We run drone-racing evenings in sports halls and on grass, and hire the aircraft to beginners. They crash every evening, and our own staff do the repairs.

We need a small racing quadcopter with guarded propellers, flown by the live picture from its own camera.

1. Volume: 2,000 a year, complete except for the pilot's radio and goggles.
2. Price: about €130 each with one battery pack. A frame part broken in a crash should cost us under €5.
3. Size: within 255 × 275 mm, and 100 mm high with aerials fitted, to suit our carrying cases.
4. Mass: at most 400 g ready to fly, before any recording camera.
5. Payload: a recording camera of up to 50 g on top. Thrust must still be twice the total weight.
6. Power: 11.1 V lithium polymer packs with XT60 and JST XH balance plugs, as our chargers take. Average draw when racing 140 W at most, and six minutes' flight on a charge. The pilot must hear a warning before a pack is run flat.
7. Guarding: a wall or a 50 mm gate tube met from the side must not reach a blade.
8. Falls: it should fly on after dropping 5 m onto grass. We fly only in the dry.
9. View: adjustable from level to at least 12 degrees up by staff between heats. A knock must not shift it.
10. Radio: a picture on 5.8 GHz for our 32-channel goggles, usable at 250 m in the open. Control is by our six-channel 2.4 GHz sets, and the motors must stop if that link is lost.
11. Repair: a broken propeller changed at the trackside in five minutes with hand tools.

## Design

**What a hire racer has to survive**

With the recorder on, the aircraft weighs 379 + 50 = 429 g, so twice its weight is 8.4 N of thrust. A 5 m fall brings 0.429 × 9.81 × 5 = 21 J. If turf gives 20 mm, the mean force is about 1,050 N, and every fitting feels some 250 times its own weight. No frame at this price takes that on every edge, so I want cheap flat parts that staff can replace.

**Four-inch propellers set the plan**

Five-inch propellers with the same gaps between them would make the cage about 279 × 300 mm, too large for the case. Three-inch ones need about a third more hover power. I estimate 101 W with four-inch propellers, so they would take 135 W in a hover, nearly all of the 140 W allowed for racing.

Four-inch propellers, 101.6 mm across, stand 110 mm apart lengthwise and 131 mm across. The wider gap leaves room for a body strip with the electronics. The outline is 228 × 249 mm.

**Two flat decks make the guard**

Moulded ring guards on a separate frame would need a large tool, paid for by only 2,000 aircraft a year. Instead, two routed decks 30 mm apart, joined by thirty aluminium standoffs, are both frame and guard.

Both decks reach 59 mm from each motor, against 50.8 mm for the blade tips. A vertical gate tube therefore stops 8.2 mm short. A horizontal 50 mm tube bulges between the decks by 25 − √(25² − 15²) = 5 mm and still misses by 3 mm. The upper openings have a 48 mm radius, so the tips run under the rim. The standoffs nearest the blades clear the tips by 2.4 mm.

**Phenolic plates, because they will break**

Woven carbon-epoxy is about four times as strong as phenolic laminate, but its sheet costs several times as much. The €5 limit on a broken frame part decides for phenolic: 1.5 mm below, 0.9 mm above. Routing needs no blanking tool, and a revised shape needs no new tooling.

Each motor sits where four diagonal struts meet, 10 mm wide at the waist. If one strut carried a motor's full 2.7 N, its worst section, 11 mm wide and 36 mm from the motor's axis, would see 2.7 × 36 / 4.1 = 24 MPa, about a quarter of what such laminate bears in bending. Flight is easy on the plates; crashes are not.

**Rotors: torque, current and a nut that stays on**

At about 21,000 rpm and an assumed thrust coefficient of 0.14, a propeller gives 0.14 × 1.2 × 350² × 0.1016⁴ = 2.2 N. Four give 8.8 N, or 2.1 times the loaded weight.

The bought 1306 motors turn 3,100 rpm per volt, which means 3.1 mN·m per ampere. I estimate motor currents of 3.8 A in a hover, where the controllers pass on only part of the pack's voltage, 8.7 A at full throttle and 10.5 A on a fresh pack. The last gives about 31 mN·m after the motor's own losses, and 2.2 × 10.5 / 8.7 = 2.7 N of thrust. The motor is rated for 6 A (18 mN·m) steadily and 11 A for ten seconds, so full throttle is for bursts. In flight its two small ball bearings carry the 2.7 N of thrust, the rotor's imbalance and gyroscopic loads; a fall adds about 0.01 × 250 × 9.81 = 25 N from the 10 g rotor.

The speed controllers are 12 A units, taped to the inner struts in the propeller wash. Four motors and the electronics draw 43 A at most. The 1.6 Ah, 35C pack gives 56 A and the XT60 plug is good for 60 A.

Propellers are moulded in glass-filled nylon, PA6-GF30, from one mould for each hand. They are black in front and orange behind, so that a pilot can read the heading. Turned aluminium nuts clamp them. Clockwise motors have left-hand threads, so drag tightens every nut; black nuts mark that hand.

**A camera angle that cannot slip**

A bracket clamped by friction can slip when knocked. The camera plate instead has a tenon through each deck, with one slot below and three above, for 0, 7.5 and 15 degrees. A 3 mm rubber seat presses the plate up against the top deck and stops rattle.

To change the angle, staff back out four nose screws by seven turns, or 2.8 mm. The thin nose then springs over the tenon, which stands 2 mm above the deck's underside.

**The pack goes below**

The recorder needs the top, so the pack hangs under the body on hook-and-loop tape and a 20 mm strap. The strap passes through the triangular windows beside the body. A 2 mm rubber pad stands higher than the screw heads, which keeps them off the cells in a landing. The aircraft lands on its strapped pack, which saves legs but wears the strap, so staff must replace a frayed one. But a pierced cell can burn, so every pack, spares too, has a hard tray glued under it, thermoformed from 1.5 mm polycarbonate, with a rim 3.5 mm up the pack's sides. It weighs 7.6 g. Whether 1.5 mm is enough over a stone is to be tested in drops.

A bought alarm on the balance lead sounds at 3.5 V a cell. No fuse can cut the motors in the air, and the XT60 plug is the isolator.

**Boards, radio and leads**

The power board and flight controller are both 36 mm square FR4 boards on nylon M3 screws at the centre. Receiver and video transmitter sit on foam fore and aft. The transmitter sends 200 mW, or 23 dBm. The path loss over 250 m is 96 dB, which leaves −73 dBm before antenna gains, against about −90 dBm for common receivers. Without a licence, though, the EU allows only 25 mW, which would leave −82 dBm.

The antenna rises 36 mm above the top deck. A tie at that deck takes side loads, and a rubber foot under its elbow passes a landing to the bottom deck instead of the transmitter's jack.

Battery leads are 14 AWG and controller leads 20 AWG. All leads are cut too short to reach a blade; only the receiver's aerial could reach one, if bent over, so it needs a stiff tube to hold it up. None crosses a rotor's joint; the camera's leads cross its tilt and have slack for it. The five-volt lead has four ways, so it cannot enter a two-way video outlet.

**Assembly and trackside repair**

Motors, speed controllers and power board are soldered as a harness on the bench and laid into the bottom deck. Then come the flight controller, radio modules, standoffs, propellers, camera, top deck, labels, antenna and the pack with its tray. The lower standoff screws are bonded, so the upper ones turn alone.

A propeller is wider than its opening. With the nut off, it can rise clear of the 10.5 mm stud with about 1 mm left under the rim. It should then slide between two standoffs and tilt out. If that proves awkward, thirty screws and the antenna must come out.

**Check against the brief**

The bumper, the aerial's tube, the antenna's hoop, the lens guards and the better motors and propellers I ask for are not yet in the model that follows; all hold up its release, and together they must fit the 400 g.

- **Volume:** the processes suit 2,000 a year, or 4,000 propellers from each mould. Whether hand soldering and assembly keep up isn't shown; their hours have to be worked out.
- **Price:** not costed, for the aircraft or for a broken frame part; both sums are due before release. Phenolic sheet, routing without blanking tools and bought motors serve it.
- **Size:** met as modelled, at 228 × 249 mm of the 255 × 275 allowed, and 96 mm of 100 to the tip of the receiver aerial. The bumper may bring the plan to 254 × 275 mm, tolerances included.
- **Mass:** 379 g as modelled, but the small parts on the power board and flight controller aren't drawn. The 21 g left must take them and all the additions, so 400 g isn't shown until everything is weighed.
- **Payload and thrust:** 50 g on the upper deck, under an elastic band that staff add. Thrust is 2.1 times the weight as calculated at 11.1 V, and only about 1.9 times at the alarm's 10.5 V, which is already a miss; both figures are to be tested. With the additions, at up to 400 + 50 = 450 g, it falls to 2.0 and 1.8 times. That is a miss on a low pack, so the motors and propellers must be stronger and more efficient. They must give 2 × 0.45 × 9.81 = 8.8 N at 10.5 V; which motor and blade do so has to be worked out on a thrust stand.
- **Supply and warning:** the pack and plugs are met, and an alarm sounds at 3.5 V a cell. Whether the pilot hears it from a distance, over the motors, is to be tested; if not, the video link must carry the warning as sound.
- **Racing draw of 140 W:** missed by my estimate, and to be tested. I reckon 140 W for an aircraft of 350 g. If the draw grows with weight as hover power does, 379 g takes 140 × (379 / 350) × √(379 / 350) = 158 W, and 400 g would take 171 W, a miss that the better motors and propellers must cure too.
- **Six minutes:** missed when racing. Using 80 % of the pack, 14.2 Wh lasts 5.4 minutes at 158 W. Six minutes need an average of 142 W, and the recorder makes that harder. At the 140 W allowed, the pack must hold 140 × 0.1 / (0.8 × 11.1) = 1.6 Ah, as it does; a 1.3 Ah pack would be about 21 g lighter, but would last only 4.9 minutes at that draw. Six minutes are reached only if the better motors and propellers hold the draw to 140 W at the final weight, which is to be tested.
- **Guarding:** met from the side by 3 mm at the least while the cage keeps its shape. A hard hit is to be tested, since a standoff bent by 2.4 mm touches a blade. The openings above and below remain open to fingers, so a label on each side of the upper deck, where the recorder cannot hide it, tells people to disarm the motors before coming near and to unplug the pack before reaching in.
- **5 m fall:** probably missed, and to be tested. I expect broken deck rims, the price of phenolic. A foam bumper along each deck's edge, left out ahead of the lens to keep its view clear, must soften the blow. To take half of the 21 J in 10 mm, it must press back with 10.5 / 0.01 = 1,050 N, more than a soft strip on so thin an edge can, so its foam and section have to be worked out. The case leaves 13 mm for it, and if drop tests still break the rims, the sheet must be tougher, yet keep a part under €5. The antenna is exposed when the aircraft lands inverted, so it needs a plastic hoop over it, within the 4 mm of height left.
- **Dry use:** met; the open motors and bare boards suit nothing wetter.
- **View:** level to 15 degrees is met, and the tenons lock it. Resistance to knocks is to be tested, because the upright lens stands 8.5 mm ahead of the deck edge between the front rings, where a gate tube can hit it. It needs a guard at each side that reaches past the glass.
- **Radio:** bands and channels are met. The 250 m picture and the motor stop are to be tested. The transmitter must change to 25 mW unless the buyer holds a licence for 200 mW, which is still to be asked.
- **Propeller change:** to be tested, and missed if the top deck has to come off. In that case the upper openings must be notched to let the blade tips through.

design.py (build123d, millimetres) builds the pieces and their assembly, and ends with product, the parts list, where each made piece names the folder of its shop programs. Its other words: bodies: what moves as one, the first standing still; joins: how the copies of a body hold; joints: a tree, each at 0 in the pose drawn; after: joints that move first; holds_by: the pair that keeps a setting, or hand, or load; cables: drawn only; order: each copy with the way it comes from, and how far; show: about six seconds of the product at work; comes_out: pulls right out; bends: pressed aside as the other moves; in_place: wound, tied or threaded where it sits; yearly: how many are made in a year; spec: the ratings, loads, sizes and flows of such a product; drives: what moves each axis; tools: tool points with their payload; balances: it walks, flies, swims or balances. Part 1 of 2:

FILE: design.py
"""FPV racing quadcopter with propeller guards. The nose points to -x, its left side is -y."""

import math

from build123d import *


# ---- Heights
BATTERY_L, BATTERY_W, BATTERY_H, BATTERY_R = 100, 32, 21, 2
TRAY_T, TRAY_H, TRAY_CORNER_R = 1.5, 5, 4  # glued under the pack, so that nothing on the ground pierces a cell; its rim stays below the leads
TRAY_W, TRAY_R = BATTERY_W + 2 * TRAY_T, BATTERY_R + TRAY_T
HOOK_TAPE, LOOP_TAPE = (80, 20, 0.8), (80, 30, 1.2)  # as pressed together; they keep the pack from sliding
BATTERY_PAD = (80, 22, 2)  # solid rubber between the screw heads and higher than they are, so that a landing cannot press them into the cells
STRAP_W, STRAP_T, STRAP_LAP, BUCKLE_D = 20, 1, 14, 3  # round the middle of the pack
BOTTOM_T, TOP_T = 1.5, 0.9
STANDOFF_L = 30
BATTERY_TOP = STRAP_T + TRAY_T + BATTERY_H
BELLY = BATTERY_TOP + LOOP_TAPE[2] + HOOK_TAPE[2] + BATTERY_PAD[2]  # underside of the bottom plate
DECK = BELLY + BOTTOM_T  # its top face
ROOF = DECK + STANDOFF_L  # underside of the top plate
TOP = ROOF + TOP_T

# ---- Plan of the cage
MOTOR_X, MOTOR_Y = 55, 65.5
RING_R, OPENING_R = 59, 48
NOSE_R, WAIST_R = 30, 3  # blends between the rings: at nose and tail, and at the sides
POST_CIRCLE_R, POST_ANGLES = 55, (-45, 0, 45, 90, 135)
BODY_POST_X, BODY_POST_Y = (27.5, 83), 14.5
M2_CLEAR, M3_CLEAR = 2.2, 3.2
CORNER_R = 1  # least inside radius, a little over the router bit's
TOP_STRIP_W, BOTTOM_STRIP_W = 35, 43
VENT_X, VENT_Y, VENT_L, VENT_W, VENT_R = 44.5, 7, 41, 6.5, 2
TAIL_HOLE_X, TAIL_HOLE_Y, TAIL_HOLE_D = 74.5, 8.5, 5
LABEL, LABEL_Y = (13, 18, 0.2), 79.5  # on the top plate, where two rings meet at each side
ANTENNA_X, ANTENNA_NOTCH_W = 81, 5
STRUT_W, STRUT_WAIST_AT, STRUT_SIDE_R = 10, 29, 48
PETAL_TIP_R, PETAL_CORNER_R = 8, 3
PLUG_SLOT_X, PLUG_SLOT_Y, PLUG_SLOT_L, PLUG_SLOT_W = 58, 16.5, 14, 2.5  # one each side; the supply plug is tied through the left one
TIE_X, TIE_SLOT_Y, TIE_SLOT_L, TIE_SLOT_W = 42, 10.6, 5, 2
CLIP_HOLE_D = 6  # under each motor's shaft
QUARTERS = ((-1, -1), (-1, 1), (1, 1), (1, -1))
# name, signs of x and y, hand (1 turns anticlockwise seen from above), angle of the blade
ROTORS = (("front left", -1, -1, -1, 102), ("front right", -1, 1, 1, -15), ("rear right", 1, 1, -1, 90), ("rear left", 1, -1, 1, -33))

# ---- Standoffs and screws
STANDOFF_D, STANDOFF_CHAMFER = 3.5, 0.15
M2, M2_PITCH, M2_CORE = 2, 0.4, 1.6
STANDOFF_TAP_DEPTH, STANDOFF_DRILL_DEPTH = 5, 6.2
BUTTON_D, BUTTON_H, BUTTON_KEY = 3.5, 1.3, 1.3
FRAME_SCREW_L, MOTOR_SCREW_L, CAMERA_SCREW_L = 5, 4, 6

# ---- Camera and its plate
# The plate has a square tenon through each main plate. It stands on a rubber seat, which presses its upper shoulders against the top plate.
# Heights on it are measured from the top of the bottom plate.
TAB_SLOT_X, TILT = -81.5, 7.5  # the upright slot, and the step from one slot to the next
PIVOT_X = TAB_SLOT_X + BOTTOM_T / 2  # the foot rocks on the rear edge of its slot
TAB_SLOT_LENGTHS, TAB_PLAY = (11.5, 11.5, 7.2), 0.2  # the last slot is too short for the step, which makes up the height lost by leaning
TAB_W, TAB_TOP, STEP_W = 4, 32, 8.4
FOOT_W, FOOT_L, FOOT_SLOT_L = 7, 2.5, 8.5
CAMERA_SEAT, SEAT_WINDOW, SEAT_X, SEAT_SQUEEZE = (8, 24, 3), (3, 9), -81, 0.7
CAMERA_PLATE_W = 24
LENS_HEIGHT, LENS_HOLE_D = 18, 14.4
CAMERA_W, CAMERA_DEPTH, CAMERA_SCREW_AT = 22, 6, 8
LENS_D, LENS_THREAD_D, LENS_PITCH, LENS_REACH, BARREL_L = 14, 12, 0.5, 13, 5  # M12 x 0.5 board lens
LOOSE_TURNS, OUT_TURNS = 7, 12  # of the four nose screws: slack enough to lift the top plate over the tenon; right out

# ---- Motor, size 1306
MOTOR_D, MOTOR_H, MOTOR_BASE_T = 17.6, 14, 2.6
MOTOR_PCD = 12
SHAFT_D, SHAFT_FOOT, SHAFT_TOP = 2, -0.5, 16
BEARING_D, BEARING_W, BEARING_SPLIT_D = 5, 2.3, 3.2
TUBE_D, TUBE_H, LOWER_BEARING_Z = 6.2, 10.2, 0.8
STATOR_D, STATOR_H, STATOR_Z, TEETH, TOOTH_W = 13, 6, 4, 9, 1.3
MAGNETS, MAGNET_T, MAGNET_H, MAGNET_ARC, AIR_GAP = 12, 1.2, 6.4, 24, 0.2
RING_Z, CAP_Z = 3.2, 11.4
CLIP_T, CLIP_GROOVE_D, THRUST_WASHER_T = 0.4, 1.5, 0.3  # DIN 6799 size 1.5
M5, M5_PITCH, M5_CORE, STUD_L = 5, 0.8, 4.2, 10.5

# ---- Propeller, 4 x 4.5 inch, and its nut
HUB_D, HUB_H, HUB_BORE, DRAFT = 12.5, 5.5, 5.1, 1
LEAD_IN = 0.3  # chamfer at the mouth of a moulded bore and the tip of a tenon
BLADE_LAND, BLADE_CAMBER = 0.7, 0.04
# radius, width seen from above, angle of the chord, thickness
BLADE = ((4.5, 6.5, 24, 2.4), (9, 7.6, 26, 2.1), (15, 10, 28, 1.8), (22, 11.4, 28, 1.6), (30, 11.3, 27, 1.4),
         (38, 10.1, 25.5, 1.3), (44, 8.6, 22.5, 1.2), (48, 7.2, 21, 1.2), (50, 5.7, 20, 1.2), (50.8, 4.2, 20, 1.2))
NUT_D, NUT_H, NUT_BASE_H, NUT_NECK_D, NUT_NECK_Z, NUT_CHAMFER = 9, 12, 3, 6, 8, 0.3
NUT_TAP_DEPTH, NUT_DRILL_DEPTH, TOMMY_D = 6.2, 7.5, 1.5

# ---- Speed controllers, measured along the inner strut from the motor's axis
ESC_AT, ESC_L, ESC_W = 26, 20, 11
ESC_PAD, PAD_R = (18, 9, 1), 1.5
SLEEVE_T, SLEEVE_H, SLEEVE_NOSE, SLEEVE_TAIL = 0.25, 4.5, 3, 5
CHIP_H, MODULE_BOARD_T = 1, 1
WRAP_AT, WRAP_W, WRAP_T = 31, 8, 0.2

# ---- The stack: power board under the flight controller, 30.5 mm standard pattern
BOARD_W, BOARD_T, BOARD_R, STACK_PITCH = 36, 1.6, 2.5, 30.5
SPACER_D, LOW_SPACER_L, HIGH_SPACER_L, STACK_SCREW_L = 6, 3, 8, 20
M3, M3_PITCH, PAN_D, PAN_H, M3_NUT_AF, M3_NUT_H = 3, 0.5, 6, 1.8, 5.5, 2.4  # DIN 85 screw and DIN 934 nut
POWER_Z = DECK + LOW_SPACER_L
CONTROLLER_Z = POWER_Z + BOARD_T + HIGH_SPACER_L
SOLDER_PAD_Y, BATTERY_PAD_X, ESC_PAD_X, ESC_PAD_PITCH = 15, 2.7, 8.2, 3.8
BATTERY_HOLE_D, ESC_HOLE_D = 2.4, 1.3
# JST SH side-entry sockets and plugs, 1.0 pitch: x, y, turn; unturned, the mouth faces -y
SH_PITCH, SH_H, SH_MOUTH, SH_BACK, SH_POCKET, SH_GRIP = 1, 2.9, 2.6, 1.7, 3.2, 1.8
PLUG_TIGHT = 0.04  # the friction lock of each plug
SOCKET_AT, OUTPUT_X, VIDEO_Y = 14.7, 9.3, 6
OUTPUT_SOCKETS = [(sx * OUTPUT_X, sy * SOCKET_AT, 90 + 90 * sy) for sx, sy in QUARTERS]
RADIO_SOCKET = (0, -SOCKET_AT, 0)
FIVE_VOLT_SOCKET = (0, SOCKET_AT, 180)  # four ways on both boards, so that the 5 V lead cannot enter a two-way video outlet
CAMERA_FEED_SOCKET = (-SOCKET_AT, VIDEO_Y, -90)
VIDEO_FEED_SOCKET = (SOCKET_AT, VIDEO_Y, 90)
CAMERA_SOCKET = (-7, -8, 90)  # low on the camera's back, near the foot, where tilting moves its lead least

# ---- Receiver and video transmitter
MODULE_PAD = (24, 16, 3)  # thick enough for the antenna's nut to turn clear of the plate
MODULE_Z = DECK + MODULE_PAD[2]
RECEIVER_X, RECEIVER_L, RECEIVER_W = -45, 38, 22
AERIAL_X, AERIAL_Y, AERIAL_D, AERIAL_L = -30, 8.5, 0.8, 63
VTX_X, VTX_L, VTX_W, VTX_CAN_H = 51, 30, 20, 2.2
SMA_Z = MODULE_Z + VTX_CAN_H + MODULE_BOARD_T / 2
SMA_D, SMA_PITCH, SMA_JACK_L, SMA_NUT_AF, SMA_NUT_L, SMA_GRIP = 6.35, 0.706, 8, 8, 7, 4.5  # SMA, 1/4-36 UNS
SMA_FACE_X = VTX_X + VTX_L / 2 + SMA_JACK_L
TIE_W, TIE_T, TIE_HEAD = 2.5, 1, (4.7, 5, 3.6)

# ---- Mushroom antenna, heights from the seam of its housing
SEAM_Z = TOP + 27
DOME_D, DOME_H, DOME_CROWN, DOME_EDGE_R, DOME_WALL = 34, 9, 2.5, 5.5, 1.2
LIP_H, LIP_T, GLUE_GAP = 1.5, 1, 0.12
NECK_D, NECK_L, NECK_BLEND_R = 7, 4, 0.6
STEM_D, COAX_D, ELBOW_W = 4.5, 3.6, 7  # RG402 in a white jacket
SOLDER_CUP_L = 3
BUFFER_D, BUFFER_TIP_D, BUFFER_H, BUFFER_R = 8, 7, 2.2, 0.7  # under the elbow: it takes a landing on the antenna off the transmitter's jack

# ---- Wires, battery plugs and the low-cell alarm
AWG14, AWG20, AWG24, AWG28 = 3.5, 1.8, 1.2, 0.8  # outside diameters in silicone
XT60_W, XT60_H, XT60_PINS, XT60_HALF_L, XT60_NOSE, XT60_KEY = 15.6, 8.1, 7.2, 12, 7.5, 2.6  # XT60
XT60_GRIP_AT, XT60_GRIP_L, XT60_GRIP_DEPTH = 9.5, 3, 0.4  # the finger grip in both broad faces
XH_PITCH, XH_L, XH_H, XH_POCKET, XH_WALL = 2.5, 7.5, 4, 5, 0.9  # JST XH, four ways
ALARM_AT, ALARM_L, ALARM_W, BUZZER_D, BUZZER_H = (67, 12), 26, 16, 9, 5.5  # under the tail

MOTORS = [(sx * MOTOR_X, sy * MOTOR_Y) for sx, sy in QUARTERS]
RING_POSTS = [(sx * (MOTOR_X + POST_CIRCLE_R * math.cos(math.radians(a))), sy * (MOTOR_Y + POST_CIRCLE_R * math.sin(math.radians(a))))
              for sx, sy in QUARTERS for a in POST_ANGLES]
POSTS = RING_POSTS + [(0, -MOTOR_Y), (0, MOTOR_Y)] + [(sx * x, sy * BODY_POST_Y) for sx, sy in QUARTERS for x in BODY_POST_X]
STACK_HOLES = [(sx * STACK_PITCH / 2, sy * STACK_PITCH / 2) for sx, sy in QUARTERS]
CAMERA_SCREWS = [(CAMERA_SCREW_AT, CAMERA_SCREW_AT), (-CAMERA_SCREW_AT, -CAMERA_SCREW_AT)]
TILTS = [math.radians(k * TILT) for k in range(len(TAB_SLOT_LENGTHS))]
SHOULDER_H, STEP_H = ((STANDOFF_L - BOTTOM_T * math.sin(a)) / math.cos(a) for a in TILTS[1:])
ON_BASE = (Align.CENTER, Align.CENTER, Align.MIN)
HANGING = (Align.CENTER, Align.CENTER, Align.MAX)


# ================================================================ Frame

def cage_outline():
    """Four rings, blended into each other: the edge that both main plates share."""
    motor = Vector(MOTOR_X, MOTOR_Y)
    nose = Vector(MOTOR_X + math.sqrt((RING_R + NOSE_R) ** 2 - MOTOR_Y ** 2), 0)
    waist = Vector(0, MOTOR_Y + math.sqrt((RING_R + WAIST_R) ** 2 - MOTOR_X ** 2))
    at_nose, at_waist = (motor + (centre - motor).normalized() * RING_R for centre in (nose, waist))
    with BuildSketch() as outline:
        with BuildLine():
            ThreePointArc(at_nose, motor + Vector(0, RING_R), at_waist)
            mirror(about=Plane.XZ)
            ThreePointArc(at_nose, nose - Vector(NOSE_R, 0), (at_nose.X, -at_nose.Y))
            mirror(about=Plane.YZ)
            for side in (1, -1):
                ThreePointArc((at_waist.X, side * at_waist.Y), (0, side * (waist.Y - WAIST_R)), (-at_waist.X, side * at_waist.Y))
        make_face()
    return outline.sketch


def gusset_window(strip_width):
    """The three-cornered gap between two rings and the body strip, on the +y side."""
    with BuildSketch() as window:
        with Locations((0, strip_width / 2)):
            Rectangle(MOTOR_X, MOTOR_Y - strip_width / 2, align=(Align.CENTER, Align.MIN))
        with Locations(Location((-MOTOR_X, MOTOR_Y), 90), Location((MOTOR_X, MOTOR_Y), 90)):
            Circle(RING_R, mode=Mode.SUBTRACT)
        fillet(window.vertices(), CORNER_R)
    return window.sketch


def petal_window(reach):
    """The window between two waisted struts, pointing along +x from the motor's axis."""
    side = Vector(STRUT_WAIST_AT, -(STRUT_W / 2 + STRUT_SIDE_R)).rotate(Axis.Z, 45)
    with BuildSketch() as window:
        with Locations(Rot(Z=180)):
            Circle(reach)
        for y in (side.Y, -side.Y):
            with Locations((side.X, y)):
                Circle(STRUT_SIDE_R, mode=Mode.INTERSECT)
        fillet(window.vertices().group_by(Axis.X)[-1], PETAL_CORNER_R)
        fillet(window.vertices().sort_by(Axis.X)[0], PETAL_TIP_R)
    return window.sketch


INNER_PETAL_R = MOTOR_Y - BOTTOM_STRIP_W / 2
PETALS = [(x, y, turn, INNER_PETAL_R if turn == 180 + math.copysign(90, y) else OPENING_R) for x, y in MOTORS for turn in (0, 90, 180, 270)]


def tenon_slot(length, front, rear):
    """A cross slot for the camera plate; front and rear are the tenon's reach in it, from the pivot."""
    with BuildSketch() as slot:
        with Locations((PIVOT_X + (front + rear) / 2, 0)):
            SlotOverall(length, rear - front + TAB_PLAY, rotation=90)
    return slot.sketch


def foot_slot():
    return tenon_slot(FOOT_SLOT_L, -BOTTOM_T * (1 / math.cos(TILTS[-1]) + math.tan(TILTS[-1])), 0)


def tab_slots():
    """One for each camera angle, each as wide as the tenon needs at that lean."""
    return [tenon_slot(length, STANDOFF_L * math.tan(a) - BOTTOM_T / math.cos(a), (STANDOFF_L + TOP_T) * math.tan(a)) for length, a in zip(TAB_SLOT_LENGTHS, TILTS)]


def make_bottom_plate():
    outline, gusset, foot = cage_outline(), gusset_window(BOTTOM_STRIP_W), foot_slot()
    petal = {reach: petal_window(reach) for reach in (OPENING_R, INNER_PETAL_R)}
    with BuildPart() as plate:
        with BuildSketch():
            add(outline)
            for x, y, turn, reach in PETALS:
                with Locations(Location((x, y), turn)):
                    add(petal[reach], mode=Mode.SUBTRACT)
            with PolarLocations(0, 2):
                add(gusset, mode=Mode.SUBTRACT)
            with Locations((PLUG_SLOT_X, PLUG_SLOT_Y), (PLUG_SLOT_X, -PLUG_SLOT_Y)):
                SlotOverall(PLUG_SLOT_L, PLUG_SLOT_W, mode=Mode.SUBTRACT)
            with Locations((TIE_X, TIE_SLOT_Y), (TIE_X, -TIE_SLOT_Y)):
                SlotOverall(TIE_SLOT_L, TIE_SLOT_W, mode=Mode.SUBTRACT)
            add(foot, mode=Mode.SUBTRACT)  # for the camera plate
        extrude(amount=BOTTOM_T)
        with Locations(*POSTS):
            Hole(M2_CLEAR / 2)
        with Locations(*MOTORS):
            Hole(CLIP_HOLE_D / 2)
            with PolarLocations(MOTOR_PCD / 2, 4):
                Hole(M2_CLEAR / 2)
        with Locations(*STACK_HOLES):
            Hole(M3_CLEAR / 2)
    return plate.part


def make_top_plate():
    outline, gusset, slots = cage_outline(), gusset_window(TOP_STRIP_W), tab_slots()
    with BuildPart() as plate:
        with BuildSketch():
            add(outline)
            with Locations(*MOTORS):
                Circle(OPENING_R, mode=Mode.SUBTRACT)
            with PolarLocations(0, 2):
                add(gusset, mode=Mode.SUBTRACT)
            with GridLocations(2 * VENT_X, 2 * VENT_Y, 2, 2):
                RectangleRounded(VENT_L, VENT_W, VENT_R, mode=Mode.SUBTRACT)
            add(slots, mode=Mode.SUBTRACT)
            with Locations((ANTENNA_X + ANTENNA_NOTCH_W, 0)):  # the antenna is tied into this notch
                SlotCenterToCenter(2 * ANTENNA_NOTCH_W, ANTENNA_NOTCH_W, mode=Mode.SUBTRACT)
        extrude(amount=TOP_T)
        with Locations(*POSTS):
            Hole(M2_CLEAR / 2)
        with Locations((TAIL_HOLE_X, TAIL_HOLE_Y), (TAIL_HOLE_X, -TAIL_HOLE_Y)):
            Hole(TAIL_HOLE_D / 2)
    return plate.part


def make_camera_plate():
    sole, rise = CAMERA_SEAT[2] - SEAT_SQUEEZE, STEP_H - SHOULDER_H
    with BuildPart() as plate:
        with BuildSketch() as blank:
            with Locations((0, sole)):
                RectangleRounded(CAMERA_PLATE_W, SHOULDER_H - sole, CORNER_R, align=(Align.CENTER, Align.MIN))
                Rectangle(FOOT_W, sole + FOOT_L, align=(Align.CENTER, Align.MAX))
            with Locations((0, SHOULDER_H)):
                Trapezoid(STEP_W + 2 * rise, rise, 45, align=(Align.CENTER, Align.MIN))
                Rectangle(TAB_W, TAB_TOP - SHOULDER_H, align=(Align.CENTER, Align.MIN))
            roots = [(side * width / 2, y) for width, y in ((FOOT_W, sole), (STEP_W + 2 * rise, SHOULDER_H), (TAB_W, STEP_H)) for side in (-1, 1)]
            fillet([blank.vertices().sort_by_distance(root)[0] for root in roots], CORNER_R)
            tips = blank.vertices().group_by(Axis.Y)
            chamfer(tips[0] + tips[-1], LEAD_IN)
        extrude(amount=BOTTOM_T)
        with Locations((0, LENS_HEIGHT)):
            Hole(LENS_HOLE_D / 2)
            with Locations(*CAMERA_SCREWS):
                Hole(M2_CLEAR / 2)
    return plate.part


def make_camera_seat():
    with BuildPart() as seat:
        with BuildSketch():
            RectangleRounded(*CAMERA_SEAT[:2], PAD_R)
            RectangleRounded(*SEAT_WINDOW, CORNER_R / 2, mode=Mode.SUBTRACT)
        extrude(amount=CAMERA_SEAT[2])
    return seat.part


def make_standoff():
    point = M2_CORE / 2 / math.tan(math.radians(59))
    with BuildPart() as standoff:
        Cylinder(STANDOFF_D / 2, STANDOFF_L)
        chamfer(standoff.edges().filter_by(GeomType.CIRCLE), STANDOFF_CHAMFER)
        with BuildSketch(Plane.XZ):  # a blind M2 hole in each end
            with Locations((0, -STANDOFF_L / 2)):
                Polygon((0, 0), (M2 / 2, 0), (M2 / 2, STANDOFF_TAP_DEPTH), (M2_CORE / 2, STANDOFF_TAP_DEPTH),
                        (M2_CORE / 2, STANDOFF_DRILL_DEPTH), (0, STANDOFF_DRILL_DEPTH + point), align=None)
            mirror(about=Plane.XZ)
        revolve(axis=Axis.Z, mode=Mode.SUBTRACT)
    return standoff.part


def make_button_screw(length):
    with BuildPart() as screw:
        with BuildSketch(Plane.XZ):
            with BuildLine():
                Polyline((BUTTON_KEY * 0.7, BUTTON_H), (0, BUTTON_H), (0, -length), (M2_CORE / 2, -length), (M2 / 2, 0.2 - length),
                         (M2 / 2, 0), (BUTTON_D / 2, 0), (BUTTON_D / 2, 0.25))
                RadiusArc((BUTTON_D / 2, 0.25), (BUTTON_KEY * 0.7, BUTTON_H), -BUTTON_D / 2)
            make_face()
        revolve(axis=Axis.Z)
        with BuildSketch(Plane.XY.offset(BUTTON_H)):
            RegularPolygon(BUTTON_KEY / 2, 6, major_radius=False)
        extrude(amount=-0.8, mode=Mode.SUBTRACT)
    return screw.part


def make_sleeve(outside, bore, length):
    """A plain ring that stands on z = 0: spacers, washers and bearing rings."""
    with BuildPart() as sleeve:
        Cylinder(outside / 2, length, align=ON_BASE)
        Hole(bore / 2)
    return sleeve.part


def make_pad(length, width, thickness):
    """Die-cut adhesive foam, rubber or tape."""
    with BuildPart() as pad:
        with BuildSketch():
            RectangleRounded(length, width, PAD_R)
        extrude(amount=thickness)
    return pad.part


# ================================================================ Motor: its leads leave toward +x

def make_motor_base():
    with BuildPart() as base:
        Cylinder(MOTOR_D / 2, MOTOR_BASE_T, align=ON_BASE)
        chamfer(base.edges().group_by(Axis.Z)[0], 0.6)
        Cylinder(TUBE_D / 2, TUBE_H, align=ON_BASE)
        Hole(BEARING_D / 2 - 0.4)
        Cylinder(BEARING_D / 2, LOWER_BEARING_Z + BEARING_W, align=ON_BASE, mode=Mode.SUBTRACT)
        with Locations((0, 0, TUBE_H)):
            Cylinder(BEARING_D / 2, BEARING_W, align=HANGING, mode=Mode.SUBTRACT)
        with PolarLocations(MOTOR_PCD / 2, 4, 45):
            Hole(M2 / 2)
        with BuildSketch():  # cooling slots
            with PolarLocations(MOTOR_PCD / 2 - 0.4, 4):
                SlotOverall(4.6, 2.4, rotation=90)
        extrude(amount=MOTOR_BASE_T, mode=Mode.SUBTRACT)
        with Locations((MOTOR_D / 2, 0, MOTOR_BASE_T)):  # gate for the three leads
            Box(5, 4.4, 1.8, align=HANGING, mode=Mode.SUBTRACT)
    return base.part


def make_motor_stator():
    with BuildPart() as stator:
        with BuildSketch(Plane.XY.offset(STATOR_Z)):
            Circle(STATOR_D / 2)
            Circle(STATOR_D / 2 - 0.6, mode=Mode.SUBTRACT)
            with PolarLocations(STATOR_D / 2, TEETH, 180 / TEETH):  # gaps between the pole shoes
                Rectangle(2, 1, mode=Mode.SUBTRACT)
            with PolarLocations(0, TEETH):
                Rectangle(STATOR_D / 2 - 0.3, TOOTH_W, align=(Align.MIN, Align.CENTER))
            Circle(TUBE_D / 2 + 0.8)
            Circle(TUBE_D / 2, mode=Mode.SUBTRACT)
        extrude(amount=STATOR_H)
    return stator.part


def make_motor_winding():
    with BuildPart() as coil:
        with BuildSketch(Plane.YZ.offset(TUBE_D / 2 + 0.9)):
            with Locations((0, STATOR_Z + STATOR_H / 2)):
                RectangleRounded(TOOTH_W + 1.5, STATOR_H + 2, 1)
                Rectangle(TOOTH_W, STATOR_H, mode=Mode.SUBTRACT)
        extrude(amount=1.7)
    with BuildPart() as winding:
        with PolarLocations(0, TEETH):
            add(coil.part)
        with BuildSketch(Plane.XY.offset(MOTOR_BASE_T + 0.1)):  # the wires from coil to coil
            Circle(TUBE_D / 2 + 1.7)
            Circle(TUBE_D / 2 + 0.5, mode=Mode.SUBTRACT)
        extrude(amount=0.6)
    return winding.part


def make_motor_magnet():
    with BuildPart() as magnet:
        with BuildSketch(Plane.XZ):
            with Locations((STATOR_D / 2 + AIR_GAP + MAGNET_T / 2, STATOR_Z + STATOR_H / 2)):
                Rectangle(MAGNET_T, MAGNET_H)
        revolve(axis=Axis.Z, revolution_arc=MAGNET_ARC)
    return magnet.part


def make_motor_bell():
    """Three-spoke cap with the propeller's seat and its M5 stud."""
    rim = STATOR_D / 2 + AIR_GAP + MAGNET_T
    with BuildPart() as bell:
        with BuildSketch(Plane.XZ):
            Polygon((SHAFT_D / 2, TUBE_H), (BEARING_SPLIT_D / 2, TUBE_H), (BEARING_SPLIT_D / 2, CAP_Z + 0.6), (rim - 1, CAP_Z + 0.3), (rim - 1, CAP_Z),
                    (MOTOR_D / 2, CAP_Z), (MOTOR_D / 2, CAP_Z + 0.7), (rim - 0.6, MOTOR_H - 0.9), (NUT_D / 2, MOTOR_H - 0.5), (NUT_D / 2, MOTOR_H),
                    (M5 / 2, MOTOR_H), (M5 / 2, MOTOR_H + STUD_L - 0.4), (M5_CORE / 2, MOTOR_H + STUD_L), (0, MOTOR_H + STUD_L),
                    (0, SHAFT_TOP), (SHAFT_D / 2, SHAFT_TOP), align=None)
        revolve(axis=Axis.Z)
        with BuildSketch(Plane.XY.offset(CAP_Z)):
            with PolarLocations(MOTOR_D / 2 + 2.5, 3, 60):
                Circle(7.5)
            Circle(rim, mode=Mode.INTERSECT)
        extrude(amount=MOTOR_H - CAP_Z, mode=Mode.SUBTRACT)
    return bell.part


def make_motor_shaft():
    with BuildPart() as shaft:
        with Locations((0, 0, SHAFT_FOOT)):
            Cylinder(SHAFT_D / 2, SHAFT_TOP - SHAFT_FOOT, align=ON_BASE)
        with BuildSketch(Plane.XY.offset(LOWER_BEARING_Z - THRUST_WASHER_T)):
            Circle(SHAFT_D)
            Circle(CLIP_GROOVE_D / 2, mode=Mode.SUBTRACT)
        extrude(amount=-CLIP_T - 0.05, mode=Mode.SUBTRACT)
    return shaft.part


def make_motor_clip():
    with BuildPart() as clip:
        with BuildSketch():
            Circle(2)
            Circle(CLIP_GROOVE_D / 2, mode=Mode.SUBTRACT)
            Polygon((0, -0.55), (2.5, -0.9), (2.5, 0.9), (0, 0.55), align=None, mode=Mode.SUBTRACT)
        extrude(amount=CLIP_T)
    return clip.part


# ================================================================ Propeller and nut

def mean_line(row, hand, u):
    """A point on a blade section's cambered middle line: u runs from 0 at the leading edge to 1 at the trailing edge."""
    radius, width, angle, _ = row
    y = width * (0.5 - u)
    return Vector(radius, hand * y, HUB_H / 2 + y * math.tan(math.radians(angle)) + BLADE_CAMBER * width * (4 * u * (1 - u) - 0.5))


def blade_section(row, hand):
    """An aerofoil that ends in a narrow land at both edges, where the mould parts."""
    stations = (0, 0.08, 0.2, 0.35, 0.55, 0.78, 1)
    fullness = (0, 0.52, 0.88, 1, 0.9, 0.6, 0)
    back, face = ([mean_line(row, hand, u) + Vector(0, 0, side * (BLADE_LAND + (row[3] - BLADE_LAND) * f) / 2) for u, f in zip(stations, fullness)]
                  for side in (1, -1))
    return Face(Wire([Edge.make_spline(back, parameters=stations), Edge.make_line(back[-1], face[-1]),
                      Edge.make_spline(face, parameters=stations), Edge.make_line(face[0], back[0])]))


def make_propeller(hand):
    lean = HUB_H / 2 * math.tan(math.radians(DRAFT))
    with BuildPart() as blade:
        loft([blade_section(row, hand) for row in BLADE])
    with BuildPart() as propeller:
        with BuildSketch(Plane.YZ):
            Polygon((HUB_BORE / 2, LEAD_IN), (HUB_BORE / 2 + LEAD_IN, 0), (HUB_D / 2 - lean, 0), (HUB_D / 2, HUB_H / 2),
                    (HUB_D / 2 - lean, HUB_H), (HUB_BORE / 2, HUB_H), align=None)
        revolve(axis=Axis.Z)
        with PolarLocations(0, 2):
            add(blade.part)
    return propeller.part


def make_propeller_cw():
    return make_propeller(-1)


def make_propeller_ccw():
    return make_propeller(1)


def make_propeller_nut():
    """Bullet nut, M5; left-handed on the clockwise motors, so that the propeller's drag tightens it."""
    ball = NUT_NECK_D / 2
    with BuildPart() as nut:
        with BuildSketch(Plane.XZ):
            with BuildLine():
                Polyline((0, NUT_H), (0, NUT_DRILL_DEPTH), (M5_CORE / 2, NUT_DRILL_DEPTH), (M5_CORE / 2, NUT_TAP_DEPTH), (M5 / 2, NUT_TAP_DEPTH), (M5 / 2, 0),
                         (NUT_D / 2 - NUT_CHAMFER, 0), (NUT_D / 2, NUT_CHAMFER), (NUT_D / 2, NUT_BASE_H), (ball, NUT_NECK_Z), (ball, NUT_H - ball))
                RadiusArc((ball, NUT_H - ball), (0, NUT_H), -ball)
            make_face()
        revolve(axis=Axis.Z)
        with Locations(Plane.XZ.shift_origin((0, 0, NUT_H - ball))):  # for a tommy bar
            Cylinder(TOMMY_D / 2, NUT_D, mode=Mode.SUBTRACT)
    return nut.part


# ================================================================ Speed controller: the motor lies toward -x, the sleeve rests on z = 0

def make_speed_controller():
    with BuildPart() as esc:
        with Locations((0, 0, SLEEVE_T + CHIP_H)):
            Box(ESC_L, ESC_W, MODULE_BOARD_T, align=ON_BASE)
            Box(5, 5, CHIP_H, align=HANGING)  # processor
        room = SLEEVE_H - 2 * SLEEVE_T - CHIP_H - MODULE_BOARD_T
        with Locations((-2, 0, SLEEVE_H - SLEEVE_T - room)):
            with GridLocations(5, 3.2, 2, 3):  # the bridge's six transistors face the propeller's wash
                Box(3.2, 3, CHIP_H, align=ON_BASE)
            with Locations((0, 0, CHIP_H)):
                Box(8.2, 9.4, room - CHIP_H, align=ON_BASE)  # heat spreader
            with Locations((6.5, 0)):
                Box(3.2, 6, room, align=ON_BASE)  # capacitor
    return esc.part


def make_esc_sleeve():
    # x, width, bottom and top of the room inside
    rows = ((-ESC_L / 2 - SLEEVE_NOSE, 7.5, 0.6, 3.8), (-ESC_L / 2, ESC_W, SLEEVE_T, SLEEVE_H - SLEEVE_T),
            (ESC_L / 2, ESC_W, SLEEVE_T, SLEEVE_H - SLEEVE_T), (ESC_L / 2 + SLEEVE_TAIL, 8, 1.2, SLEEVE_H - SLEEVE_T))
    with BuildPart() as sleeve:
        for wall, mode in ((SLEEVE_T, Mode.ADD), (0, Mode.SUBTRACT)):
            for x, width, low, high in rows:
                with BuildSketch(Plane.YZ.offset(x)):
                    with Locations((0, (low + high) / 2)):
                        RectangleRounded(width + 2 * wall, high - low + 2 * wall, 0.8 + wall)
            loft(ruled=True, mode=mode)
    return sleeve.part


def make_esc_wrap():
    """Turns of tape round the speed controller and its strut; z = 0 is the top of the bottom plate."""
    high = BOTTOM_T + ESC_PAD[2] + SLEEVE_H
    with BuildPart() as wrap:
        with BuildSketch(Plane.YZ):
            with Locations((0, high / 2 - BOTTOM_T)):
                RectangleRounded(ESC_W + 2 * (SLEEVE_T + WRAP_T), high + 2 * WRAP_T, 0.4 + WRAP_T)
                RectangleRounded(ESC_W + 2 * SLEEVE_T, high, 0.4, mode=Mode.SUBTRACT)
        extrude(amount=WRAP_W / 2, both=True)
    return wrap.part


# ================================================================ Boards and their fittings

def make_stack_board():
    with BuildPart() as board:
        with BuildSketch():
            RectangleRounded(BOARD_W, BOARD_W, BOARD_R)
        extrude(amount=BOARD_T)
        with Locations(*STACK_HOLES):
            Hole(M3_CLEAR / 2)
    return board.part


def make_power_board():
    blank = make_stack_board()
    with BuildPart() as board:
        add(blank)
        with Locations((-BATTERY_PAD_X, -SOLDER_PAD_Y), (BATTERY_PAD_X, -SOLDER_PAD_Y)):  # plated holes for the leads
            Hole(BATTERY_HOLE_D / 2)
        with GridLocations(2 * ESC_PAD_X, 2 * SOLDER_PAD_Y, 2, 2):
            with GridLocations(ESC_PAD_PITCH, 0, 2, 1):
                Hole(ESC_HOLE_D / 2)
    return board.part


def make_flight_controller():
    return make_stack_board()


def make_stack_screw():
    with BuildPart() as screw:
        Cylinder(PAN_D / 2, PAN_H, align=ON_BASE)
        fillet(screw.edges().group_by(Axis.Z)[-1], 1.2)
        Cylinder(M3 / 2, STACK_SCREW_L, align=HANGING)
        chamfer(screw.edges().group_by(Axis.Z)[0], 0.35)
        with Locations((0, 0, PAN_H)):  # slot
            Box(PAN_D, 0.8, 0.8, align=HANGING, mode=Mode.SUBTRACT)
    return screw.part


def make_stack_nut():
    with BuildPart() as nut:
        with BuildSketch():
            RegularPolygon(M3_NUT_AF / 2, 6, major_radius=False, rotation=30)
        extrude(amount=M3_NUT_H)
        Hole(M3 / 2)
    return nut.part


def plug_nose(ways, tight=0.0):
    """Section of a plug's nose: the two ribs on its sides, above the middle, let it in one way only, and grip."""
    with BuildSketch(Plane.XZ.offset(SH_MOUTH)) as nose:
        with Locations((0, SH_H / 2)):
            Rectangle(ways * SH_PITCH + 0.4, 1.9)
        with Locations((0, SH_H / 2 + 0.4)):
            Rectangle(ways * SH_PITCH + 1.2 + tight, 0.5)
    return nose.sketch


def make_socket(ways):
    nose = plug_nose(ways)
    with BuildPart() as socket:
        with Locations((0, (SH_BACK - SH_MOUTH) / 2)):
            Box((ways + 2) * SH_PITCH, SH_BACK + SH_MOUTH, SH_H, align=ON_BASE)
        extrude(nose, SH_POCKET, dir=(0, 1, 0), mode=Mode.SUBTRACT)
    return socket.part


def make_plug(ways):
    nose = plug_nose(ways, PLUG_TIGHT)
    with BuildPart() as plug:
        extrude(nose, SH_POCKET, dir=(0, 1, 0))
        with Locations((0, -SH_MOUTH - SH_GRIP / 2, SH_H / 2)):
            Box((ways + 2) * SH_PITCH, SH_GRIP, SH_H - 0.5)
    return plug.part


def make_receiver():
    with BuildPart() as receiver:
        with BuildSketch():
            RectangleRounded(RECEIVER_L, RECEIVER_W, 1)
        extrude(amount=MODULE_BOARD_T)
        with Locations((0, 0, MODULE_BOARD_T)):
            with Locations((-11, 2)):
                Box(12, 13, 1.8, align=ON_BASE)  # radio module
            with Locations((2, 3)):
                Box(6.5, 4.4, 1.1, align=ON_BASE)  # decoder
            with Locations((-13, -8)):
                Box(4, 3, 1.8, align=ON_BASE)  # bind button
    return receiver.part


def make_capacitor():
    with BuildPart() as capacitor:
        Box(6, 3.2, 2.5, align=ON_BASE)
        chamfer(capacitor.edges().group_by(Axis.Z)[-1], 0.3)
    return capacitor.part


def make_aerial():
    with BuildPart() as aerial:
        Cylinder(AERIAL_D / 2, AERIAL_L, align=ON_BASE)
        Cylinder(AERIAL_D, 2, align=ON_BASE)
    return aerial.part


def make_video_transmitter():
    with BuildPart() as vtx:
        Box(VTX_L - 4, VTX_W - 2, VTX_CAN_H, align=ON_BASE)  # shield can
        with Locations((0, 0, VTX_CAN_H)):
            Box(VTX_L, VTX_W, MODULE_BOARD_T, align=ON_BASE)
        with Locations((0, 0, VTX_CAN_H + MODULE_BOARD_T)):
            with Locations((-1, -5)):
                Box(5, 5, 3, align=ON_BASE)  # regulator's coil
            with Locations((8, -5.5)):
                Box(4.5, 4.5, 1.5, align=ON_BASE)  # channel button
                Cylinder(1.2, 2.5, align=ON_BASE)
    return vtx.part


def make_sma_jack():
    """Edge-mounted jack along z, with its flange on z = 0."""
    with BuildPart() as jack:
        Box(SMA_D, SMA_D, 1.6, align=ON_BASE)
        Cylinder(SMA_D / 2, SMA_JACK_L, align=ON_BASE)
        chamfer(jack.edges().group_by(Axis.Z)[-1], 0.4)
    return jack.part


def make_cable_tie():
    """Round the transmitter and through the bottom plate; z = 0 is the plate's underside."""
    high = SMA_Z + MODULE_BOARD_T / 2 - BELLY
    with BuildPart() as tie:
        with BuildSketch(Plane.YZ):
            with Locations((0, high / 2)):
                RectangleRounded(VTX_W + 2 * TIE_T, high + 2 * TIE_T, TIE_T)
                Rectangle(VTX_W, high, mode=Mode.SUBTRACT)
        extrude(amount=TIE_W / 2, both=True)
        with Locations((0, 3 - VTX_W / 2, high)):
            Box(*TIE_HEAD, align=ON_BASE)
    return tie.part


def make_lead_tie():
    """Round the supply plug's grip and the rib beside the plug slot; the origin is on the slot's outer edge, under the plate."""
    rib = MOTOR_Y - math.sqrt(INNER_PETAL_R ** 2 - (PLUG_SLOT_X + TIE_W / 2 - MOTOR_X) ** 2) - PLUG_SLOT_Y - PLUG_SLOT_W / 2
    waist, key = XT60_H - 2 * XT60_GRIP_DEPTH, XT60_KEY - XT60_GRIP_DEPTH
    with BuildSketch(Plane.YZ) as bundle:
        Polygon((0, BOTTOM_T), (-rib, BOTTOM_T), (-waist, 0), (-waist, key - XT60_W), (key - waist, -XT60_W), (-key, -XT60_W), (0, key - XT60_W), align=None)
    with BuildPart() as tie:
        with BuildSketch(Plane.YZ):
            add(bundle.sketch_local)
            offset(amount=TIE_T)
            add(bundle.sketch_local, mode=Mode.SUBTRACT)
        extrude(amount=TIE_W / 2, both=True)
        with Locations(Location((0, XT60_GRIP_DEPTH, -XT60_W / 2), (-90, 0, 0))):
            Box(*TIE_HEAD, align=ON_BASE)
    return tie.part


def make_antenna_tie():
    """Over the top plate from one tail hole to the other, and under it round the back of the stem; the origin is on the stem's axis, under the plate."""
    leg = Vector(TAIL_HOLE_X - ANTENNA_X, TAIL_HOLE_Y - math.sqrt(TAIL_HOLE_D ** 2 - TIE_W ** 2) / 2 + TIE_T / 2)
    bight = (STEM_D + TIE_T) / 2
    apex = bight / math.cos(math.atan2(leg.Y, leg.X) - math.acos(bight / leg.length))
    with BuildPart() as tie:
        with BuildSketch():
            with BuildLine():
                FilletPolyline((leg.X, leg.Y), (apex, 0), (leg.X, -leg.Y), radius=bight)
            trace(line_width=TIE_T)
        extrude(amount=TIE_W, dir=(0, 0, -1))
        with BuildSketch(Plane.YZ.offset(leg.X)) as bridge:
            with Locations((0, -TIE_W)):
                Rectangle(2 * leg.Y + TIE_T, TIE_W + TOP_T + TIE_T, align=(Align.CENTER, Align.MIN))
                fillet(bridge.vertices().group_by(Axis.Y)[-1], TIE_T)
                Rectangle(2 * leg.Y - TIE_T, TIE_W + TOP_T, align=(Align.CENTER, Align.MIN), mode=Mode.SUBTRACT)
        extrude(amount=TIE_W / 2, both=True)
        with Locations((leg.X, leg.Y + TIE_HEAD[1] / 2)):
            Box(*TIE_HEAD, align=HANGING)
    return tie.part


# ================================================================ Camera: it looks along -z, the holder's face is z = 0

def make_camera_holder():
    with BuildPart() as holder:
        with BuildSketch():
            RectangleRounded(CAMERA_W, CAMERA_W, 2)
        extrude(amount=CAMERA_DEPTH)
        Cylinder(LENS_D / 2, BARREL_L, align=HANGING)
        Hole(LENS_THREAD_D / 2)
        with Locations((0, 0, CAMERA_DEPTH)):  # the sensor's room
            Box(12.6, 12.6, 3, align=HANGING, mode=Mode.SUBTRACT)
        with Locations(*CAMERA_SCREWS):
            Cylinder(M2 / 2, CAMERA_DEPTH - 1, align=ON_BASE, mode=Mode.SUBTRACT)
    return holder.part


def make_camera_lens():
    with BuildPart() as lens:
        with BuildSketch(Plane.XZ):
            Polygon((0, 2), (0, 1.5 - LENS_REACH), (4.5, 1.5 - LENS_REACH), (5.5, -LENS_REACH), (LENS_D / 2 - 0.4, -LENS_REACH), (LENS_D / 2, 0.4 - LENS_REACH),
                    (LENS_D / 2, 4.5 - LENS_REACH), (LENS_THREAD_D / 2, 5.5 - LENS_REACH), (LENS_THREAD_D / 2, 2), align=None)
        revolve(axis=Axis.Z)
    return lens.part


def make_camera_glass():
    with BuildPart() as glass:
        with BuildSketch(Plane.XZ):
            with BuildLine():
                Polyline((0, 0.2 - LENS_REACH), (0, 1.5 - LENS_REACH), (4.2, 1.5 - LENS_REACH))
                TangentArc((0, 0.2 - LENS_REACH), (4.2, 1.5 - LENS_REACH), tangent=(1, 0))
            make_face()
        revolve(axis=Axis.Z)
    return glass.part


def make_camera_board():
    with BuildPart() as board:
        with BuildSketch(Plane.XY.offset(CAMERA_DEPTH)):
            RectangleRounded(CAMERA_W, CAMERA_W, 2)
        extrude(amount=MODULE_BOARD_T)
        with Locations((0, 0, CAMERA_DEPTH)):
            Box(9, 9, 1.2, align=HANGING)  # sensor
    return board.part



def dome_profile(radius, height, edge):
    """Half section of a crowned dome that stands on z = 0."""
    shoulder = (radius - (height - DOME_CROWN) * math.tan(math.radians(2 * DRAFT)), height - DOME_CROWN)
    with BuildSketch() as profile:
        with BuildLine():
            Polyline((0, height), (0, 0), (radius, 0), shoulder)
            TangentArc((0, height), shoulder, tangent=(1, 0))
        make_face()
        fillet(profile.vertices().group_by(Axis.Y)[1], edge)
    return profile.sketch


def make_antenna_cap():
    outside = dome_profile(DOME_D / 2, DOME_H, DOME_EDGE_R)
    room = dome_profile(DOME_D / 2 - DOME_WALL, DOME_H - DOME_WALL, DOME_EDGE_R - DOME_WALL)
    with BuildPart() as cap:
        with BuildSketch(Plane.XZ):
            add(outside)
            add(room, mode=Mode.SUBTRACT)
        revolve(axis=Axis.Z)
    return cap.part


LIP_R = DOME_D / 2 - DOME_WALL - GLUE_GAP


def make_antenna_cup():
    """Built like the cap, with its neck up; it is fitted upside down."""
    outside = dome_profile(DOME_D / 2, DOME_H, DOME_EDGE_R)
    room = dome_profile(LIP_R - LIP_T, DOME_H - DOME_WALL, DOME_EDGE_R - DOME_WALL - LIP_T)
    lip_lean, neck_lean = (h * math.tan(math.radians(2 * DRAFT)) for h in (LIP_H, NECK_L))
    with BuildPart() as cup:
        with BuildSketch(Plane.XZ) as section:
            add(outside)
            # the lip that centres the cap, and the neck
            Polygon((LIP_R - LIP_T, 0), (LIP_R - LIP_T, -LIP_H), (LIP_R - lip_lean, -LIP_H), (LIP_R, 0), align=None)
            Polygon((0, DOME_H - 1), (NECK_D / 2, DOME_H - 1), (NECK_D / 2 - neck_lean, DOME_H + NECK_L), (0, DOME_H + NECK_L), align=None)
            add(room, mode=Mode.SUBTRACT)
            fillet(section.vertices().sort_by_distance((NECK_D / 2, DOME_H))[0], NECK_BLEND_R)
        revolve(axis=Axis.Z)
        Hole(STEM_D / 2)
        chamfer(cup.edges().group_by(Axis.Z)[-1].sort_by(SortBy.RADIUS)[0], LEAD_IN)
    return cup.part


def make_antenna_plug():
    """Angled SMA plug for semi-rigid coax; the origin lies in the elbow, the nut points to -x."""
    face = SMA_FACE_X - ANTENNA_X
    with BuildPart() as plug:
        Box(ELBOW_W, ELBOW_W, ELBOW_W)
        with BuildSketch(Plane.YZ):
            Circle(2.5)
        extrude(amount=face + 1)
        with BuildSketch(Plane.YZ.offset(face - SMA_GRIP)):
            RegularPolygon(SMA_NUT_AF / 2, 6, major_radius=False)
        extrude(amount=SMA_NUT_L)
        with BuildSketch(Plane.YZ.offset(face)):
            Circle(SMA_D / 2)
        extrude(amount=-SMA_GRIP, mode=Mode.SUBTRACT)
        with Locations((0, 0, ELBOW_W / 2)):
            Hole(COAX_D / 2, SOLDER_CUP_L)
    return plug.part


def make_antenna_stem():
    """The coax, hanging from the middle of the housing."""
    with BuildPart() as stem:
        Cylinder(COAX_D / 2, SEAM_Z - SMA_Z - ELBOW_W / 2 + SOLDER_CUP_L, align=HANGING)
    return stem.part


def make_antenna_buffer():
    """A rubber foot; its adhesive face is z = 0."""
    with BuildPart() as buffer:
        Cone(BUFFER_TIP_D / 2, BUFFER_D / 2, BUFFER_H, align=HANGING)
        fillet(buffer.edges().group_by(Axis.Z)[0], BUFFER_R)
    return buffer.part


# ================================================================ Battery

def make_battery():
    with BuildPart() as battery:
        Box(BATTERY_L, BATTERY_W, BATTERY_H, align=ON_BASE)
        fillet(battery.edges().filter_by(Axis.X), BATTERY_R)
        fillet(battery.faces().filter_by(Axis.X).edges(), 1.5)
    return battery.part


def make_battery_tray():
    """A shell round the foot of the pack; it stands on z = 0."""
    pack = make_battery()
    with BuildPart() as tray:
        with BuildSketch():
            RectangleRounded(BATTERY_L + 2 * TRAY_T, TRAY_W, TRAY_CORNER_R)
        extrude(amount=TRAY_H)
        fillet(tray.edges().group_by(Axis.Z)[0], TRAY_R)
        with Locations((0, 0, TRAY_T)):
            add(pack, mode=Mode.SUBTRACT)
    return tray.part


def make_battery_strap():
    """Round the pack and the body strip, through both gusset windows and under the power board; z = 0 is the floor."""
    edge = BOTTOM_STRIP_W / 2
    reach = Vector(edge - TRAY_W / 2 + TRAY_R, BELLY - STRAP_T - TRAY_R)
    lean = math.atan2(reach.X, reach.Y) - math.asin(TRAY_R / reach.length)
    sole = edge - (BELLY - STRAP_T) * math.tan(lean)
    with BuildSketch(Plane.YZ) as bundle:
        Polygon((-sole, STRAP_T), (sole, STRAP_T), (edge, BELLY), (edge, DECK), (-edge, DECK), (-edge, BELLY), align=None)
        fillet(bundle.vertices().group_by(Axis.Y)[0], TRAY_R)
    with BuildPart() as strap:
        with BuildSketch(Plane.YZ):
            add(bundle.sketch_local)
            offset(amount=STRAP_T)
            add(bundle.sketch_local, mode=Mode.SUBTRACT)
        extrude(amount=STRAP_W / 2, both=True)
        with Locations(Location((0, edge, BELLY), (-math.degrees(lean), 0, 0)) * Pos(0, STRAP_T, -1.5 * BUCKLE_D)):
            Box(STRAP_W, STRAP_T, STRAP_LAP, align=(Align.CENTER, Align.MIN, Align.MAX))  # the tail, turned back through the buckle
            with Locations((0, STRAP_T)):
                Cylinder(BUCKLE_D / 2, STRAP_W + BUCKLE_D, rotation=(0, 90, 0))
    return strap.part


def xt60_section(inset):
    """Two cut corners key the plug."""
    with BuildSketch(Plane.YZ) as section:
        with Locations((0, XT60_H / 2)):
            Rectangle(XT60_W - 2 * inset, XT60_H - 2 * inset)
        chamfer(section.vertices().group_by(Axis.X)[0], XT60_KEY - inset / 2)
    return section.sketch


def make_xt60(battery_side):
    """The battery's half has the nose, which sits in the shroud of the aircraft's half."""
    body, nose, way = xt60_section(0), xt60_section(0.9 - battery_side * PLUG_TIGHT / 2), -1 if battery_side else 1
    with BuildPart() as plug:
        extrude(body, XT60_HALF_L, dir=(way, 0, 0))
        extrude(nose, XT60_NOSE, dir=(1, 0, 0), mode=Mode.ADD if battery_side else Mode.SUBTRACT)
        with Locations((way * XT60_GRIP_AT, 0, 0), (way * XT60_GRIP_AT, 0, XT60_H)):
            Box(XT60_GRIP_L, XT60_W, 2 * XT60_GRIP_DEPTH, mode=Mode.SUBTRACT)
    return plug.part


def balance_section(tight=0.0):
    """Two ribs key the plug."""
    with BuildSketch(Plane.YZ) as section:
        Rectangle(4 * XH_PITCH + 0.6 + tight, XH_H)
        with Locations((-XH_PITCH, XH_H / 2), (XH_PITCH, XH_H / 2)):
            Rectangle(0.8, 0.8)
    return section.sketch


def make_balance_plug():
    section = balance_section(PLUG_TIGHT)
    with BuildPart() as plug:
        extrude(section, XH_L, dir=(1, 0, 0))
    return plug.part


ALARM_SOCKET = Pos(ALARM_L / 2 - XH_POCKET, 0, MODULE_BOARD_T + XH_WALL + XH_H / 2)


def make_alarm():
    """It reads each cell through the balance lead, and sounds when one runs low."""
    pocket = ALARM_SOCKET * balance_section()
    with BuildPart() as alarm:
        with BuildSketch():
            RectangleRounded(ALARM_L, ALARM_W, 1)
        extrude(amount=MODULE_BOARD_T)
        with Locations((ALARM_L / 2, 0, MODULE_BOARD_T)):
            Box(XH_POCKET + 2, 5 * XH_PITCH, XH_H + 2 * XH_WALL, align=(Align.MAX, Align.CENTER, Align.MIN))
        extrude(pocket, XH_POCKET, dir=(1, 0, 0), mode=Mode.SUBTRACT)
        with Locations((BUZZER_D / 2 + 1.5 - ALARM_L / 2, 0, MODULE_BOARD_T)):
            Cylinder(BUZZER_D / 2, BUZZER_H, align=ON_BASE)
            with Locations((0, 0, BUZZER_H)):
                Hole(1, 2)
        with Locations((2, 0, MODULE_BOARD_T)):
            Box(4, 5, CHIP_H, align=ON_BASE)
    return alarm.part


# ================================================================ Places

UPSIDE_DOWN = Rot(180, 0, 0)

MOUNTS = [Location((sx * MOTOR_X, sy * MOTOR_Y, DECK), math.degrees(math.atan2(-sy, -sx))) for sx, sy in QUARTERS]  # +x runs in along the strut
SPINS = [Location((sx * MOTOR_X, sy * MOTOR_Y, DECK), angle) for _, sx, sy, _, angle in ROTORS]
BEARING_SEATS = [Pos(Z=LOWER_BEARING_Z), Pos(Z=TUBE_H - BEARING_W)]
ESC_SEAT = Pos(ESC_AT, 0, ESC_PAD[2])
CAMERA_PLATE_AT = Location((PIVOT_X, 0, DECK), (0, TILT, 0)) * Location(Plane((-BOTTOM_T, 0, 0), (0, 1, 0), (1, 0, 0)))
CAMERA_AT = CAMERA_PLATE_AT * Pos(0, LENS_HEIGHT, BOTTOM_T)
ANTENNA_AT = Pos(ANTENNA_X, 0, SEAM_Z)
LEAD_TIE_AT = Pos(PLUG_SLOT_X, -PLUG_SLOT_Y - PLUG_SLOT_W / 2, BELLY)
XT60_PLACE = LEAD_TIE_AT * Location(Plane((XT60_GRIP_AT, XT60_GRIP_DEPTH - XT60_H, -XT60_W / 2), (-1, 0, 0), (0, 1, 0)))  # on edge under the rib, mouth to the tail
ALARM_PLACE = Pos(*ALARM_AT, BELLY - MODULE_PAD[2]) * UPSIDE_DOWN
RECEIVER_TOP = MODULE_Z + MODULE_BOARD_T


def on_board(z, socket):
    x, y, turn = socket
    return Location((x, y, z + BOARD_T), turn)


TWO_WAY = [on_board(POWER_Z, s) for s in (CAMERA_FEED_SOCKET, VIDEO_FEED_SOCKET)]
THREE_WAY = [on_board(CONTROLLER_Z, s) for s in OUTPUT_SOCKETS] + [
    CAMERA_AT * Location((*CAMERA_SOCKET[:2], CAMERA_DEPTH + MODULE_BOARD_T), CAMERA_SOCKET[2]),  # on the camera's back
    Location((VTX_X + 9, VIDEO_Y, SMA_Z + MODULE_BOARD_T / 2), -90)]  # on the transmitter
FOUR_WAY = [on_board(z, FIVE_VOLT_SOCKET) for z in (POWER_Z, CONTROLLER_Z)]
EIGHT_WAY = [on_board(CONTROLLER_Z, RADIO_SOCKET), Location((RECEIVER_X + 12, -4, RECEIVER_TOP), 90)]

if __name__ == "__main__":
    standoff = make_standoff()
    frame_screw, motor_screw, camera_screw = (make_button_screw(length) for length in (FRAME_SCREW_L, MOTOR_SCREW_L, CAMERA_SCREW_L))
    motor_base, stator, winding = make_motor_base(), make_motor_stator(), make_motor_winding()
    bell, magnet, shaft, clip = make_motor_bell(), make_motor_magnet(), make_motor_shaft(), make_motor_clip()
    magnet_ring = make_sleeve(MOTOR_D, STATOR_D + 2 * (AIR_GAP + MAGNET_T), CAP_Z - RING_Z)
    outer_ring, inner_ring = make_sleeve(BEARING_D, BEARING_SPLIT_D + 0.06, BEARING_W), make_sleeve(BEARING_SPLIT_D, SHAFT_D, BEARING_W)
    thrust_washer = make_sleeve(BEARING_SPLIT_D, SHAFT_D, THRUST_WASHER_T)
    propeller_cw, propeller_ccw, nut = make_propeller_cw(), make_propeller_ccw(), make_propeller_nut()
    esc, esc_sleeve, esc_wrap, esc_pad = make_speed_controller(), make_esc_sleeve(), make_esc_wrap(), make_pad(*ESC_PAD)
    stack_screw, stack_nut, module_pad = make_stack_screw(), make_stack_nut(), make_pad(*MODULE_PAD)
    low_spacer, high_spacer = make_sleeve(SPACER_D, M3_CLEAR, LOW_SPACER_L), make_sleeve(SPACER_D, M3_CLEAR, HIGH_SPACER_L)
    socket, plug = ({ways: make(ways) for ways in (2, 3, 4, 8)} for make in (make_socket, make_plug))
    prop_seat, nut_seat = Pos(Z=MOTOR_H), Pos(Z=MOTOR_H + HUB_H)
    warning_label = make_pad(*LABEL)
    assembly = Compound(children=[
        Pos(Z=BELLY) * make_bottom_plate(),  # Bottom plate-1
        Pos(Z=ROOF) * make_top_plate(),  # Top plate-1
        *[Pos(0, side * LABEL_Y, TOP) * warning_label for side in (-1, 1)],  # Warning label
        *[Pos(x, y, DECK + STANDOFF_L / 2) * standoff for x, y in POSTS],  # Standoff
        *[Pos(x, y, TOP) * frame_screw for x, y in POSTS],  # Frame screw
        *[Pos(x, y, BELLY) * UPSIDE_DOWN * frame_screw for x, y in POSTS],  # Lower frame screw
        *[at * motor_base for at in MOUNTS],  # Motor base
        *[at * stator for at in MOUNTS],  # Motor stator
        *[at * winding for at in MOUNTS],  # Motor winding
        *[at * seat * outer_ring for at in MOUNTS for seat in BEARING_SEATS],  # Motor bearing outer ring
        *[at * seat * inner_ring for at in SPINS for seat in BEARING_SEATS],  # Motor bearing inner ring
        *[at * bell for at in SPINS[0::2]],  # Motor bell CW
        *[at * bell for at in SPINS[1::2]],  # Motor bell CCW
        *[at * Pos(Z=RING_Z) * magnet_ring for at in SPINS],  # Motor rotor ring
        *[at * Rot(Z=k * 360 / MAGNETS) * magnet for at in SPINS for k in range(MAGNETS)],  # Motor magnet
        *[at * shaft for at in SPINS],  # Motor shaft
        *[at * Pos(Z=LOWER_BEARING_Z - THRUST_WASHER_T) * thrust_washer for at in SPINS],  # Motor washer
        *[at * Pos(Z=LOWER_BEARING_Z - THRUST_WASHER_T - CLIP_T) * clip for at in SPINS],  # Motor clip
        *[at * Rot(Z=45 + 90 * k) * Pos(MOTOR_PCD / 2, 0, -BOTTOM_T) * UPSIDE_DOWN * motor_screw for at in MOUNTS for k in range(4)],  # Motor screw
        SPINS[0] * prop_seat * propeller_cw,  # Front propeller CW-1
        SPINS[1] * prop_seat * propeller_ccw,  # Front propeller CCW-1
        SPINS[2] * prop_seat * propeller_cw,  # Rear propeller CW-1
        SPINS[3] * prop_seat * propeller_ccw,  # Rear propeller CCW-1
        *[at * nut_seat * nut for at in SPINS[0::2]],  # Propeller nut CW
        *[at * nut_seat * nut for at in SPINS[1::2]],  # Propeller nut CCW
        *[at * Pos(X=ESC_AT) * esc_pad for at in MOUNTS],  # Speed controller pad
        *[at * ESC_SEAT * esc for at in MOUNTS],  # Speed controller
        *[at * ESC_SEAT * esc_sleeve for at in MOUNTS],  # Speed controller sleeve
        *[at * Pos(X=WRAP_AT) * esc_wrap for at in MOUNTS],  # Tape wrap
        *[Pos(x, y, BELLY) * UPSIDE_DOWN * stack_screw for x, y in STACK_HOLES],  # Stack screw
        *[Pos(x, y, DECK) * low_spacer for x, y in STACK_HOLES],  # Short spacer
        Pos(Z=POWER_Z) * make_power_board(),  # Power board-1
        *[Pos(x, y, POWER_Z + BOARD_T) * high_spacer for x, y in STACK_HOLES],  # Long spacer
        Pos(Z=CONTROLLER_Z) * make_flight_controller(),  # Flight controller-1
        *[Pos(x, y, CONTROLLER_Z + BOARD_T) * stack_nut for x, y in STACK_HOLES],  # Stack nut
        *[at * socket[2] for at in TWO_WAY],  # Two-way socket
